**Background**

Pump stations and small process plants need a wafer check valve for DN65 pipe: a non-return valve without flanges of its own, clamped between two pipe flanges just after a pump. When the pump stops, the valve must keep the line from draining back and turning the pump in reverse. Space between pump and pipework is short, and the pumps run for most of the day.

**Goals**

- Open at 50 mbar or less in a level pipe, or in a vertical pipe with flow up or down.
- Shut unaided as the flow dies, early enough to limit water hammer.
- Keep pumping losses low at 2.5 to 4 m/s in the pipe, with at least 1,900 mm² of free flow area.
- Withstand 20 pump starts a day for ten years.
- Weigh no more than 3 kg, so that one fitter can hold it in place.
- Show the fitter which way round it goes.

**Constraints**

- Flanges: EN 1092-1 DN65 PN16, raised face 122 mm, four or eight M16 bolts on a 145 mm circle. Anything wider than the clear circle inside the bolts must sit between two bolts.
- Face to face: 67 mm (API 594, class 150).
- Moving parts may reach at most 5 mm into the outlet pipe, whose bore is about 70 mm.
- Working pressure 16 bar; shell test 24 bar; seat test 17.6 bar.
- No leakage to the outside. Slight seepage back through the shut valve is acceptable.
- Water and mild, low-chloride chemicals, 5 to 80 °C.
- 3,000 valves a year. This is a mid-priced industrial product: cost matters, but after reliability.

**Design reasoning**

## What the pipe fixes

M16 bolts on a 145 mm circle leave 145 − 16 = 129 mm clear. A 127 mm body drops between them with 1 mm a side, which also centres it. The length is 67 mm.

Three load cases matter:

- 24 bar inside the shell
- 17.6 bar of back pressure on the shut valve
- a pump start at 4 m/s

## Closing over a short distance

Water hammer depends on how far the closing member must travel. I compare layouts at the smallest permitted opening, 1,900 mm², which is a 49 mm round port, and take each hinge as level with the seat.

| Layout | At the brief's limits | Result |
|---|---|---|
| One flap hinged at its edge | Centre at least 27 mm from the hinge; an 85° swing moves it 40 mm | Long way back, late closing |
| Sprung disc on a central guide | Lifts only about 12 mm, but stays across the stream, which must turn round it | Fast, but costs pumping energy all day |
| Two half-round plates on a central pin | Pressure centre 16 mm from the hinge; 85° moves it 24 mm | Chosen |

A central rib divides a 60 mm bore into two ports and carries the straight edges of the plates. The rib is 12 mm wide at the seat, which leaves 2,110 mm². Past the open plates the 80 mm chamber still has about 2,950 mm², so the ports are the narrowest place.

## A seat that carries the back pressure

A bonded rubber seat would shut tighter. But the valve will see various chemicals, and a swollen bonded seat scraps the body. Since slight seepage is allowed, I lap a flat metal seat, 60 to 70 mm across, directly in the body. Each plate bears on a border about 5 mm wide round its port.

Under back pressure a plate spans 24 mm from rib to rim and is 3.5 mm thick in its hollow. Taken as a simple strip at 17.6 bar, the stress is 6 × (1.76 × 24² / 8) / 3.5² = 62 MPa, against a yield of 205 MPa.

The rib takes about 1.76 × 36 = 63 N/mm over 60 mm. With a section modulus of about 750 mm³ that gives 63 × 60² / 8 / 750 = 38 MPa, and slightly more at its rounded nose.

The plates must lie flat wherever the drilled pin holes fall. Their bearings therefore have about 0.3 mm of play a side, counting the pin in its holes. The seat takes the pressure and the pin doesn't.

## Springs strong enough for downward flow

In downward flow the weight of a plate pulls it open: 0.8 N × 15 mm = 12 N mm. Two torsion springs on the hinge pin give each plate 43 N mm when shut. They are mirror images, so their legs press each plate evenly about its centre line.

- **Swing:** 43 N mm / 16,930 mm³ (port area times lever) = 25 mbar in a level pipe. Lifting the plates in upward flow adds 7 mbar.
- **Heel:** the legs press 18 mm from the hinge, beyond the pressure centre, so the straight edge lifts first, at about 20 mbar. It then swings without scraping the rib.
- **Wire:** 0.9 mm, 20 turns of 9.5 mm mean diameter, 0.18 N mm per degree. Opening both plates winds each spring from 120° to 290°, and the stress rises from 320 to 780 MPa.

In a level pipe the pins stand upright, so neither plate lifts its own weight.

## Stopping short of parallel

A second pin, 17.5 mm downstream of the hinge, stops the tails of the plate lugs at 85°. Play adds about 1°. Neither plate can pass 90°, where returning water would no longer get behind it.

At 4 m/s in the 70 mm pipe, 15.4 kg of water a second leaves the ports at 7.3 m/s. Even if the plates turned all of it aside, they would take 15.4 × 7.3 = 112 N. With all of it at the middle of one 6 mm pin, across the 80 mm chamber, the stress is 112 × 80 / 4 / 21.2 = 106 MPa, about half the yield of 205 MPa. The knock of the tails on the stop pin is left to the test of pump starts.

With the hinge 31.5 mm from the inlet face, the open plates reach 1.4 mm beyond the outlet face, or about 2 mm with play.

## Getting two pins through a pressure wall

Blind holes on the far side would save two plugs. But a 6.1 mm drill would then have to reach 110 mm across the chamber, 18 times its diameter. Drilled from outside at each end, every hole is only 23 mm deep. So there are four openings, each closed by an M8 × 1 plug with an O-ring under its collar.

The pins lie loose, with 1.5 mm of total end play between the plugs, so the collars always seat first. The plug heads stand 4.9 mm beyond the rims. With the pins upright they fall between the bolts.

## Materials and making

At 3,000 a year, casting the ports, rib and waist avoids cutting away 60% of a solid billet.

| Piece (per valve) | Material | Process | What it asks of the shape |
|---|---|---|---|
| Body (1) | CF8, cast 304 | Investment cast, annealed, turned, drilled, tapped, seat lapped, passivated | Inlet and rib taper so the core withdraws; floor falls away round the seat so the lap runs out |
| Plate (2) | CF8, cast 304 | Investment cast, annealed, face milled and lapped, lugs drilled | No undercuts; hollow centre leaves a narrow border to lap |
| Hinge and stop pins (2) | 316 | Sawn from h9 bright bar, chamfered | One diameter, one length |
| Springs (1 of each hand) | 301 spring wire | Coiled, stress relieved, passivated | Coil diameter over 10 times the wire; tips bent up to slide |
| Thrust washer (4) | PTFE | Turned from rod | One size for all places |
| Plug (4) | 304 | Cold headed, thread rolled | Collar under twice the neck diameter |

The only bought parts are four FKM O-rings, 9 × 1.5 mm. A 1.2 mm recess squeezes them by 20%.

The waist between the rims removes about 230 cm³, or 1.8 kg. A raised arrow on it shows the flow direction. Three fine grooves in each end face grip the gaskets.

## Assembly

1. Press a washer into each lug.
2. Lay the plates on the seat with their lugs interleaved.
3. Feed in the hinge pin, winding each spring and passing the pin through it in turn.
4. Push in the stop pin.
5. Fit the O-rings and screw the plugs home at 5 N m with threadlocker.
6. Swing each plate to its stop, then test shell and seat with water.

## Check against the brief

| Target | Verdict |
|---|---|
| Flanges and bolts | Fit met: 127 mm body in 129 mm; plug heads between bolts. Strength at full bolt load to be calculated |
| Length 67 mm | Met |
| Opens at 50 mbar or less | Met: 32 mbar at worst, in upward flow |
| Shuts unaided in every position | Met by calculation: 31 N mm left in downward flow; water hammer to be tested |
| 1,900 mm² free area | Met: 2,110 mm² |
| Low loss at 2.5 to 4 m/s | To be tested, including whether 2.5 m/s holds the plates fully open against 2 × 0.18 × 290 = 104 N mm each; if not, the springs need a lower rate |
| Reach into pipe, 5 mm | Met: about 2 mm |
| 24 bar shell | Stress met: 2.4 × 40 / 6 = 16 MPa in the waist and, even if tripled at the pin holes, 48 MPa, against a yield of 205 MPa; tightness to be tested |
| 17.6 bar seat | Stress met: 62 MPa in the plates, of 205 MPa; seepage to be tested |
| Fluids, 5 to 80 °C | To be tested with each chemical |
| Ten years of starts | To be tested over 20 × 365 × 10 = 73,000 starts; spring fatigue between 320 and 780 MPa to be calculated first |
| 3 kg | Met by calculation: 2.9 kg; first valve to be weighed |
| Direction shown | Met: arrow |
| Mid-priced | Not costed |

The waist decides the mass. At 105 mm its wall would be far thicker than pressure demands, and the valve would weigh 3.4 kg. At 92 mm it saves (2,010 mm² of ring − 270 mm² of bosses) × 40 mm = 70 cm³, or 0.55 kg, which brings the valve to about 2.9 kg. The 6 mm wall that is left takes 2.4 × 40 / 6 = 16 MPa in the shell test. But the gasket presses about 8 mm outside the middle of this wall and so bends it. Before release, wall and rims must also be calculated at full bolt load, and the first valve weighed.

Three other weak spots stay open:

- The four plugs are four possible outside leaks. If any weeps at 24 bar, its recess or O-ring must change.
- A metal seat won't be drop-tight. The buyer has yet to say how much seepage counts as slight.
- Under sudden back flow the heel of a plate may land first and slide on the rib, by an estimated 2 mm. Seat wear needs a test; if the slide spoils the lapped face, the bearings need less play and the height of the pin holes a closer tolerance.

design.py (build123d, millimetres) builds the pieces and their assembly, and ends with product, the parts list, where each made piece names the folder of its shop programs. Its other words: bodies: what moves as one, the first standing still; joins: how the copies of a body hold; joints: a tree, each at 0 in the pose drawn; flexible: thin and springy; stops: copies that meet at the end of a range; springs: their two ends; order: each copy with the way it comes from, and how far; show: about six seconds of the product at work; stands: false if it is held, hung or bolted down; mounted: what a wall, door or bench holds; part_of: the larger machine; yearly: how many are made in a year; spec: the ratings, loads, sizes and flows of such a product; turn: leaves its place by turning.

FILE: design.py
"""Dual-plate wafer check valve, DN65 PN16, in cast stainless steel (CF8)."""

import math

from build123d import *


# Body: the flow runs along z from the inlet face, the pins lie along y
OUTSIDE_D = 127  # centres itself inside the M16 bolts on the 145 circle of EN 1092-1 DN65 PN16 flanges
LENGTH = 67  # face to face, API 594 class 150
RIM_W = 9.5
RIM_CHAMFER = 0.5
WAIST_D = 92  # leaves a 6 mm wall round the chamber, and keeps the valve under 3 kg
FLANK_ANGLE = 15
WAIST_FILLET = 4
BOSS_W = 21
BOSS_FILLET = 2.5
MOUTH_D = 64
BORE_CHAMFER = 0.5
PORT_D = 60
RIB_SET_BACK = 1
RIB_NOSE_W = 9.5
RIB_NOSE_R = 3.5
RIB_SEAT_W = 12
RIB_FILLET = 1.5
SEAT_Z, SEAT_D = 21.5, 70  # integral metal seat, lapped
SEAT_RELIEF = 0.25  # the floor falls away round the seat, so that the lap runs out
CHAMBER_D = 80
CHAMBER_FILLET = 0.8
GROOVE_DS = (86, 96.5, 107)  # 90 degree grooves that grip the gasket
GROOVE_DEPTH = 0.25
OUTLET_GROOVE_DS = (91, 101, 111)
ARROW_L, ARROW_H, ARROW_ANGLE, ARROW_DRAFT = 30, 1, 5, 30
ARROW_HALF = [(2, 0), (0, 3.6), (8.5, 3.6), (11, 2), (20.5, 2), (20.5, 4), (ARROW_L, 0)]

# Plug and its seal
PLUG_AF = 10
HEAD_H = 3.2
HEAD_CHAMFER = 0.5
COLLAR_D, COLLAR_H = 14, 2.2
THREAD_D, THREAD_PITCH = 8, 1  # M8 x 1
SHANK_L, POINT_CHAMFER = 10, 0.6
NECK_D = THREAD_D - 0.65 * THREAD_PITCH
SEAL_BORE, SEAL_CORD = 9, 1.5  # FKM O-ring

# Pins and their holes
HINGE_Z = 31.5
PIN_PITCH = 17.5
PIN_ZS = (HINGE_Z, HINGE_Z + PIN_PITCH)
PIN_D, PIN_HOLE_D = 6, 6.1  # h9 bright bar, which lies loose in drilled holes
PIN_L = 104.5  # ends short of the plugs, so that the collars seat first
PIN_CHAMFER = 1  # leads the pin through washers and coils
SPOT_D = COLLAR_D + 1  # spot face under the plug's collar
SPOT_Y = OUTSIDE_D / 2 - 0.5
RECESS_D, RECESS_DEPTH = SEAL_BORE + 2 * SEAL_CORD, 1.2  # backs the O-ring's outside and squeezes it by 20%
THREAD_DEPTH = SHANK_L + THREAD_PITCH  # full thread, past the plug's end
TAP_DEPTH = THREAD_DEPTH + 3 * THREAD_PITCH  # with the tap's lead
TAP_DRILL_D = THREAD_D - THREAD_PITCH
TAP_DRILL_DEPTH, DRILL_POINT = TAP_DEPTH + 2 * THREAD_PITCH, 140

# Plate: sealing face on z = 0, hinge along y
PLATE_D, PLATE_T = 75, 4.5
HEEL_X, HEEL_T, BEVEL_X = 0.8, 2, 8  # the bevel clears the other plate's lugs
HOLLOW_D, HOLLOW_X, HOLLOW_DEPTH, HOLLOW_CORNER = 56, 9, 1, 3
HINGE_H = HINGE_Z - SEAT_Z
LUG_D, LUG_W, LUG_HOLE_D = 13, 5.5, 8.5
OPEN_ANGLE = 85
TAIL_L = 20  # the tails of the lugs meet the stop pin
TAIL_H = HINGE_H - PIN_D / 2 + PIN_PITCH * math.cos(math.radians(OPEN_ANGLE))

# Thrust washer: its spigot is pressed into a lug from the wall's side, and lines the lug's hole
WASHER_T, WASHER_FACE_D = 2.5, 11  # outside its flat face it is crowned to the chamber's bore
WASHER_BORE = 6.5  # the play lets the heel lift, and the plate lie flat wherever the holes fall
SPIGOT_D, SPIGOT_L, SPIGOT_CHAMFER = LUG_HOLE_D + 0.1, 5, 0.3
WALL_Y = math.sqrt(CHAMBER_D ** 2 - WASHER_FACE_D ** 2) / 2
CROWN = WALL_Y - math.sqrt(CHAMBER_D ** 2 - LUG_D ** 2) / 2
END_PLAY = 0.25  # at each cast face of a lug
OUTER_LUG_Y = WALL_Y - END_PLAY - WASHER_T - LUG_W / 2
INNER_LUG_Y = OUTER_LUG_Y - LUG_W - WASHER_T - 2 * END_PLAY
LUG_YS = (-OUTER_LUG_Y, INNER_LUG_Y)  # staggered, so that two like plates interleave

# Torsion springs, one of each hand, so that each plate is pressed on its centre line: its heel lifts at 20 mbar, and it swings from 25
WIRE_D, COIL_R, COIL_PITCH, TURNS = 0.9, 4.75, 1.05, 20  # 780 MPa with both plates open
LEG_L, TIP_L, TIP_R, TIP_ANGLE = 18, 2.5, 2, 30
PRELOAD_ANGLE = 120
LEG_DIP = math.degrees(math.asin((HINGE_H - PLATE_T - WIRE_D / 2 - COIL_R) / LEG_L))
COIL_ANGLE = 360 * TURNS - 2 * LEG_DIP
COIL_L = COIL_PITCH * COIL_ANGLE / 360
SPRING_Y = (INNER_LUG_Y - LUG_W / 2) / 2

ROLL = 35
ON_BASE = (Align.CENTER, Align.CENTER, Align.MIN)


def waist_pocket():
    """The room between the rims and the bosses, on the -x side."""
    reach = OUTSIDE_D / 2 + 5
    slope = math.tan(math.radians(FLANK_ANGLE))
    flank = [(r, RIM_W + (OUTSIDE_D / 2 - r) * slope) for r in (WAIST_D / 2, reach)]
    with BuildPart() as pocket:
        with BuildSketch(Plane.XZ) as section:
            Polygon(*flank, *[(r, LENGTH - z) for r, z in flank[::-1]], align=None)
            fillet(section.vertices().group_by(Axis.X)[0], WAIST_FILLET)
        revolve(axis=Axis.Z)
        split(bisect_by=Plane.YZ.offset(-BOSS_W / 2), keep=Keep.BOTTOM)
        boss_sides = pocket.edges().filter_by_position(Axis.X, -BOSS_W / 2 - 0.01, 0)
        fillet([e for e in boss_sides if abs(e.center().Y) < reach - 2], BOSS_FILLET)
    return pocket.part


def inlet_passage():
    """The tapered inlet, parted into two ports by the rib; it runs on past the face and the seat."""
    past = 4
    taper = (MOUTH_D - PORT_D) / 2 / SEAT_Z
    flare = (RIB_SEAT_W - RIB_NOSE_W) / 2 / (SEAT_Z - RIB_SET_BACK)
    end = SEAT_Z + past
    with BuildPart() as passage:
        with Locations((0, 0, -past)):
            Cone(MOUTH_D / 2 + taper * past, PORT_D / 2 - taper * past, end + past, align=ON_BASE)
        with BuildSketch(Plane.XZ) as rib:
            half = [(RIB_NOSE_W / 2, RIB_SET_BACK), (RIB_SEAT_W / 2 + flare * past, end)]
            Polygon(*half, *[(-x, z) for x, z in half[::-1]], align=None)
            fillet(rib.vertices().group_by(Axis.Y)[0], RIB_NOSE_R)
        extrude(amount=MOUTH_D, both=True, mode=Mode.SUBTRACT)
        rib_ends = [e for e in passage.edges() if abs(e.center().Y) > PORT_D / 3 and 0 < e.center().Z < SEAT_Z]
        fillet(rib_ends, RIB_FILLET)
    return passage.part


def flow_arrow():
    """Raised on the waist, it tells the fitter which way round the valve goes."""
    sunk = 0.2
    foot = Plane((sunk - WAIST_D / 2, 0, (LENGTH - ARROW_L) / 2), x_dir=(0, 0, 1), z_dir=(-1, 0, 0))
    with BuildPart() as arrow:
        with BuildSketch(foot):
            Polygon(*[(x, -y) for x, y in ARROW_HALF], *ARROW_HALF[-2:0:-1], align=None)
        extrude(amount=ARROW_H + sunk, taper=ARROW_DRAFT)
    return Rot(0, 0, ARROW_ANGLE) * arrow.part


def body_casting(stock=0):
    """The spool with its bosses, rib and chamber, with stock on the turned faces."""
    pocket = waist_pocket()
    with BuildPart() as casting:
        with Locations((0, 0, -stock)):
            Cylinder(OUTSIDE_D / 2 + stock, LENGTH + 2 * stock, align=ON_BASE)
        with PolarLocations(0, 2):
            add(pocket, mode=Mode.SUBTRACT)
        add(flow_arrow())
        with Locations((0, 0, SEAT_Z + stock)):
            Cylinder(CHAMBER_D / 2 - stock, LENGTH, align=ON_BASE, mode=Mode.SUBTRACT)
        fillet(casting.edges(Select.LAST).group_by(Axis.Z)[0], CHAMBER_FILLET)
        add(inlet_passage(), mode=Mode.SUBTRACT)
    return casting.part


def make_body():
    with BuildPart() as body:
        add(body_casting())
        # Chamfers and gasket grooves of both faces
        with BuildSketch(Plane.XZ):
            for z, bore, grooves in ((0, MOUTH_D, GROOVE_DS), (LENGTH, CHAMBER_D, OUTLET_GROOVE_DS)):
                chamfers = [(OUTSIDE_D, RIM_CHAMFER), (bore - BORE_CHAMFER, 1.5 * BORE_CHAMFER)]
                for d, size in chamfers + [(d, GROOVE_DEPTH) for d in grooves]:
                    with Locations((d / 2, z)):
                        RegularPolygon(size, 4)
        revolve(axis=Axis.Z, mode=Mode.SUBTRACT)
        # Relief round the seat
        with BuildSketch(Plane.XZ) as relief:
            Polygon((SEAT_D / 2, SEAT_Z), (CHAMBER_D / 2, SEAT_Z - SEAT_RELIEF), (CHAMBER_D / 2, HINGE_Z), align=None)
            fillet(relief.vertices().sort_by(Axis.Y)[0], CHAMBER_FILLET)
        revolve(axis=Axis.Z, mode=Mode.SUBTRACT)
        # Pin holes, spot-faced, recessed and tapped at both ends
        with Locations(*plug_places(OUTSIDE_D / 2)):
            CounterBoreHole(PIN_HOLE_D / 2, SPOT_D / 2, OUTSIDE_D / 2 - SPOT_Y, OUTSIDE_D / 2)
        with Locations(*plug_places(SPOT_Y)):
            CounterBoreHole(THREAD_D / 2, RECESS_D / 2, RECESS_DEPTH, TAP_DEPTH)
            Hole(TAP_DRILL_D / 2, TAP_DRILL_DEPTH)
        with Locations(*plug_places(SPOT_Y - TAP_DRILL_DEPTH)):
            CounterSinkHole(PIN_HOLE_D / 2, TAP_DRILL_D / 2, 1, DRILL_POINT)
    return body.part


def plug_places(y):
    """The four ends of the pin holes, y from the axis, with z pointing outward."""
    return [Pos(0, side * y, z) * Rot(-90 * side, 0, 0) for side in (1, -1) for z in PIN_ZS]


def plate_casting(stock=0):
    """Half a disc with two lugs, with stock on the sealing face."""
    with BuildPart() as casting:
        with BuildSketch(Plane.XZ):
            Polygon((HEEL_X, -stock), (PLATE_D, -stock), (PLATE_D, PLATE_T), (BEVEL_X, PLATE_T), (HEEL_X, HEEL_T), align=None)
        extrude(amount=PLATE_D, both=True)
        with BuildSketch(*[Plane.XZ.offset(-y) for y in LUG_YS]):
            # The tail rises to the eye's widest point, so that the wax leaves its die
            Polygon((HEEL_X, HEEL_T), (TAIL_L + TAIL_H - HEEL_T, HEEL_T), (TAIL_L, TAIL_H),
                    (LUG_D / 2 + HINGE_H - TAIL_H, TAIL_H), (LUG_D / 2, HINGE_H), (HEEL_X, HINGE_H), align=None)
            with Locations((0, HINGE_H)):
                Circle(LUG_D / 2)
        extrude(amount=LUG_W / 2, both=True)
        Cylinder(PLATE_D / 2, PLATE_D, mode=Mode.INTERSECT)
        with BuildSketch(Plane.XY.offset(HOLLOW_DEPTH)) as hollow:
            Circle(HOLLOW_D / 2)
            split(bisect_by=Plane.YZ.offset(HOLLOW_X))
            fillet(hollow.vertices().group_by(Axis.X)[0], HOLLOW_CORNER)
        extrude(amount=-HOLLOW_DEPTH - stock, mode=Mode.SUBTRACT)
    return casting.part


def make_plate():
    with BuildPart() as plate:
        add(plate_casting())
        with Locations(Pos(0, 0, HINGE_H) * Rot(90, 0, 0)):
            Hole(LUG_HOLE_D / 2)
    return plate.part


def make_pin():
    with BuildPart() as pin:
        Cylinder(PIN_D / 2, PIN_L)
        chamfer(pin.edges().filter_by(GeomType.CIRCLE), PIN_CHAMFER)
    return pin.part


def spring_path():
    """The wire's centre line: a right-hand coil about z, and two legs with their tips bent up."""
    with BuildLine() as path:
        coil = Helix(COIL_PITCH, COIL_L, COIL_R, center=(0, 0, -COIL_L / 2))
        for end, sense in ((0, -1), (1, 1)):
            inward = -Vector((coil @ end).X, (coil @ end).Y).normalized()
            along = inward.cross(Vector(0, 0, sense))
            knee = coil @ end + along * LEG_L
            turn = math.radians(TIP_ANGLE)
            Line(coil @ end, knee)
            bend = TangentArc(knee, knee + (along * math.sin(turn) + inward * (1 - math.cos(turn))) * TIP_R, tangent=along)
            Line(bend @ 1, bend @ 1 + (bend % 1) * TIP_L)
    return path.wire()


def make_spring():
    path = spring_path()
    with BuildPart() as spring:
        with BuildSketch(Plane(path @ 0, z_dir=path % 0)):
            Circle(WIRE_D / 2)
        sweep(path=path, is_frenet=True)
    return spring.part


def make_left_spring():
    with BuildPart() as spring:
        mirror(make_spring(), about=Plane.XY)
    return spring.part


def make_washer():
    """The lug's face is z = 0; the spigot points to -z."""
    with BuildPart() as washer:
        Cylinder(LUG_D / 2, WASHER_T, align=ON_BASE)
        top = washer.faces().sort_by(Axis.Z)[-1]
        chamfer(top.edges(), (LUG_D - WASHER_FACE_D) / 2, CROWN, reference=top)
        with Locations((0, 0, -SPIGOT_L)):
            Cylinder(SPIGOT_D / 2, SPIGOT_L, align=ON_BASE)
        chamfer(washer.edges().sort_by(Axis.Z)[0], SPIGOT_CHAMFER)
        Hole(WASHER_BORE / 2)
    return washer.part


def make_seal():
    with BuildPart() as seal:
        Torus((SEAL_BORE + SEAL_CORD) / 2, SEAL_CORD / 2)
    return seal.part


def head_profile():
    """Collar and head of the plug as (r, z), from the neck to the axis, before the flats."""
    corner, top = PLUG_AF / math.sqrt(3), COLLAR_H + HEAD_H
    return [(NECK_D / 2, 0), (COLLAR_D / 2, 0), (COLLAR_D / 2, COLLAR_H), (corner, COLLAR_H),
            (corner, top - HEAD_CHAMFER), (PLUG_AF / 2 - 0.1, top), (0, top)]


def make_plug():
    with BuildPart() as plug:
        with BuildSketch(Plane.XZ):
            Polygon((0, -SHANK_L), (THREAD_D / 2, -SHANK_L), (THREAD_D / 2, -THREAD_PITCH), (NECK_D / 2, -THREAD_PITCH), *head_profile(), align=None)
        revolve(axis=Axis.Z)
        chamfer(plug.edges().filter_by(GeomType.CIRCLE).sort_by(Axis.Z)[0], POINT_CHAMFER)
        with BuildSketch(Plane.XY.offset(COLLAR_H)):
            Circle(COLLAR_D / 2)
            RegularPolygon(PLUG_AF / 2, 6, major_radius=False, mode=Mode.SUBTRACT)
        extrude(amount=HEAD_H, mode=Mode.SUBTRACT)
    return plug.part


POSE = Pos(0, 0, OUTSIDE_D / 2) * Rot(-ROLL, 0, 0) * Location(Plane.YZ)
SIDES = (POSE, POSE * Rot(0, 0, 180))
WASHER_PLACES = [Pos(0, y, HINGE_Z) * Rot(-math.copysign(90, y), 0, 0) * Pos(0, 0, LUG_W / 2) for y in LUG_YS]
SPRING_PLACES = {hand: POSE * Pos(0, -hand * SPRING_Y, HINGE_Z) * Rot(90, 0, 0) * Rot(0, 0, LEG_DIP - 90) for hand in (1, -1)}

if __name__ == "__main__":
    plate, pin, washer, plug, seal = make_plate(), make_pin(), make_washer(), make_plug(), make_seal()
    assembly = Compound(children=[
        POSE * make_body(),  # Body-1
        *[side * Pos(0, 0, SEAT_Z) * plate for side in SIDES],  # Plate
        *[POSE * Pos(0, 0, z) * Rot(90, 0, 0) * pin for z in PIN_ZS],  # Pin
        SPRING_PLACES[1] * make_spring(),  # Spring-1
        SPRING_PLACES[-1] * make_left_spring(),  # Left spring-1
        *[side * place * washer for side in SIDES for place in WASHER_PLACES],  # Thrust washer
        *[POSE * place * seal for place in plug_places(SPOT_Y - RECESS_DEPTH / 2)],  # Plug seal
        *[POSE * place * plug for place in plug_places(SPOT_Y)],  # Plug
    ])


def point(x, y, z, frame=POSE):
    return list((frame * Pos(x, y, z)).position)


def way(x, y, z):
    return list(Vector(point(x, y, z)) - POSE.position)


def spring_ends(hand):
    tips = [spring_path() @ end for end in (1, 0)]
    return {key: [body, point(tip.X, tip.Y, hand * tip.Z, SPRING_PLACES[hand])] for key, body, tip in zip(("from", "to"), PLATES, tips)}


def washers_into(k, from_outer, from_inner):
    """Plate k with the washers of its two lugs, built on the bench."""
    return {"group": PLATES[k - 1], "steps": [{"put": [f"Plate-{k}"]},
                                              {"put": [f"Thrust washer-{2 * k - 1}"], "from": from_outer, "travel": 2 * LUG_W},
                                              {"put": [f"Thrust washer-{2 * k}"], "from": from_inner, "travel": 3 * LUG_W}]}


RATED_BAR = 16
BACK_LOAD = round(RATED_BAR / 10 * math.pi * PORT_D ** 2 / 8)  # newtons on each shut plate
PLATES = ("far plate", "near plate")
SWINGS = ("far swing", "near swing")
OPEN, SHUT = dict.fromkeys(SWINGS, OPEN_ANGLE), dict.fromkeys(SWINGS, 0)
OUTLET, TOP, BOTTOM = way(0, 0, 1), way(0, 1, 0), way(0, -1, 0)

product = {
    "name": "Dual-plate wafer check valve DN65 PN16",
    "yearly": 3000,
    "pieces": {
        # Body and plates are CF8 (ASTM A351), the casting grade of 304, solution annealed before they are machined
        "Body": {"folder": "body", "material": "stainless steel 304", "finish": "stainless steel",
                 "threads": [{"male": False, "d": THREAD_D, "pitch": THREAD_PITCH, "from": point(0, 0, -RECESS_DEPTH, place),
                              "to": point(0, 0, -THREAD_DEPTH, place)} for place in plug_places(SPOT_Y)]},
        "Plate": {"folder": "plate", "material": "stainless steel 304", "finish": "stainless steel"},
        "Pin": {"folder": "pin", "material": "stainless steel 316", "finish": "stainless steel"},
        "Spring": {"folder": "spring", "material": "stainless spring steel 301", "finish": "stainless steel", "flexible": True},
        "Left spring": {"folder": "left_spring", "material": "stainless spring steel 301", "finish": "stainless steel", "flexible": True},
        "Thrust washer": {"folder": "washer", "material": "PTFE", "finish": "white plastic"},
        "Plug seal": {"bought": f"ORING {SEAL_BORE}x{SEAL_CORD}", "material": "rubber FKM"},
        "Plug": {"folder": "plug", "material": "stainless steel 304", "finish": "stainless steel",
                 "threads": [{"male": True, "d": THREAD_D, "pitch": THREAD_PITCH, "from": [0, 0, -THREAD_PITCH], "to": [0, 0, -SHANK_L]}]},
    },
    "bodies": {"body": ["Body-1"], "far plate": ["Plate-1", "Thrust washer-1", "Thrust washer-2"],
               "near plate": ["Plate-2", "Thrust washer-3", "Thrust washer-4"]},
    "joins": [[f"Thrust washer-{k}", f"Plate-{(k + 1) // 2}", "press"] for k in range(1, 5)],
    "joints": [{"name": swing, "type": "hinge", "on": "body", "moves": plate, "at": point(0, 0, HINGE_Z), "axis": axis, "range": [0, OPEN_ANGLE]}
               for swing, plate, axis in zip(SWINGS, PLATES, (BOTTOM, TOP))],
    "stops": [{"joint": swing, "at": angle, "between": [f"Plate-{k}", stop]}
              for k, swing in enumerate(SWINGS, 1) for angle, stop in ((0, "Body-1"), (OPEN_ANGLE, "Pin-2"))],
    "springs": [{"copy": "Spring-1", **spring_ends(1)}, {"copy": "Left spring-1", **spring_ends(-1)}],
    "order": [
        {"put": ["Body-1"]},
        washers_into(1, BOTTOM, TOP),
        washers_into(2, TOP, BOTTOM),
        # Lying on the seat, the plates hold their washers at the height of the pin holes
        {"put": ["@far plate"], "from": OUTLET, "travel": LENGTH},
        {"put": ["@near plate"], "turn": {"at": point(0, 0, HINGE_Z), "axis": TOP, "angle": OPEN_ANGLE}, "from": OUTLET, "travel": LENGTH},
        # The pin is fed in by stages: each spring in turn is wound up and pressed down while the pin passes through it
        {"put": ["Spring-1", "Left spring-1"], "from": OUTLET, "travel": LENGTH},
        {"put": ["Pin-1"], "from": TOP, "travel": OUTSIDE_D},
        {"put": ["Pin-2"], "from": TOP, "travel": OUTSIDE_D},
        # The plugs are screwed home at 5 N m, with a medium threadlocker against the pump's vibration
        {"put": ["Plug seal-1", "Plug seal-2"], "from": TOP, "travel": 10},
        {"put": ["Plug-1", "Plug-2"], "from": TOP, "travel": 15},
        {"put": ["Plug seal-3", "Plug seal-4"], "from": BOTTOM, "travel": 10},
        {"put": ["Plug-3", "Plug-4"], "from": BOTTOM, "travel": 15},
    ],
    "show": [{"move": dict.fromkeys(SWINGS, 30), "seconds": 1.5}, {"move": OPEN, "seconds": 1.5}, {"move": SHUT, "seconds": 1},
             {"move": OPEN, "seconds": 1.2}, {"move": SHUT, "seconds": 0.8}],
    "stands": False,
    "mounted": ["Body-1"],
    "part_of": "pipeline",
    "spec": {
        "size": [LENGTH, OUTSIDE_D, OUTSIDE_D],  # the plugs stand 5 beyond the rims
        "grams": 2900,
        "loads": [{"in": "Body-1", "bar": RATED_BAR},
                  # Back pressure, which the seat carries, as one force over the middle of each port
                  *[{"on": f"Plate-{k}", "newtons": BACK_LOAD, "way": way(0, 0, -1), "at": point(PORT_D / 4, 0, SEAT_Z + PLATE_T, side)}
                    for k, side in enumerate(SIDES, 1)]],
        # One flow for each port; the bore is that of a round hole with half of the 1,900 mm2 that the valve needs
        "flows": [{"of": "water", "bar": RATED_BAR, "in": point(PORT_D / 4, 0, 2, side), "out": point(CHAMBER_D / 3, 0, LENGTH - 2, side),
                   "open": OPEN, "shut": SHUT, "bore": 35} for side in SIDES],
    },
}
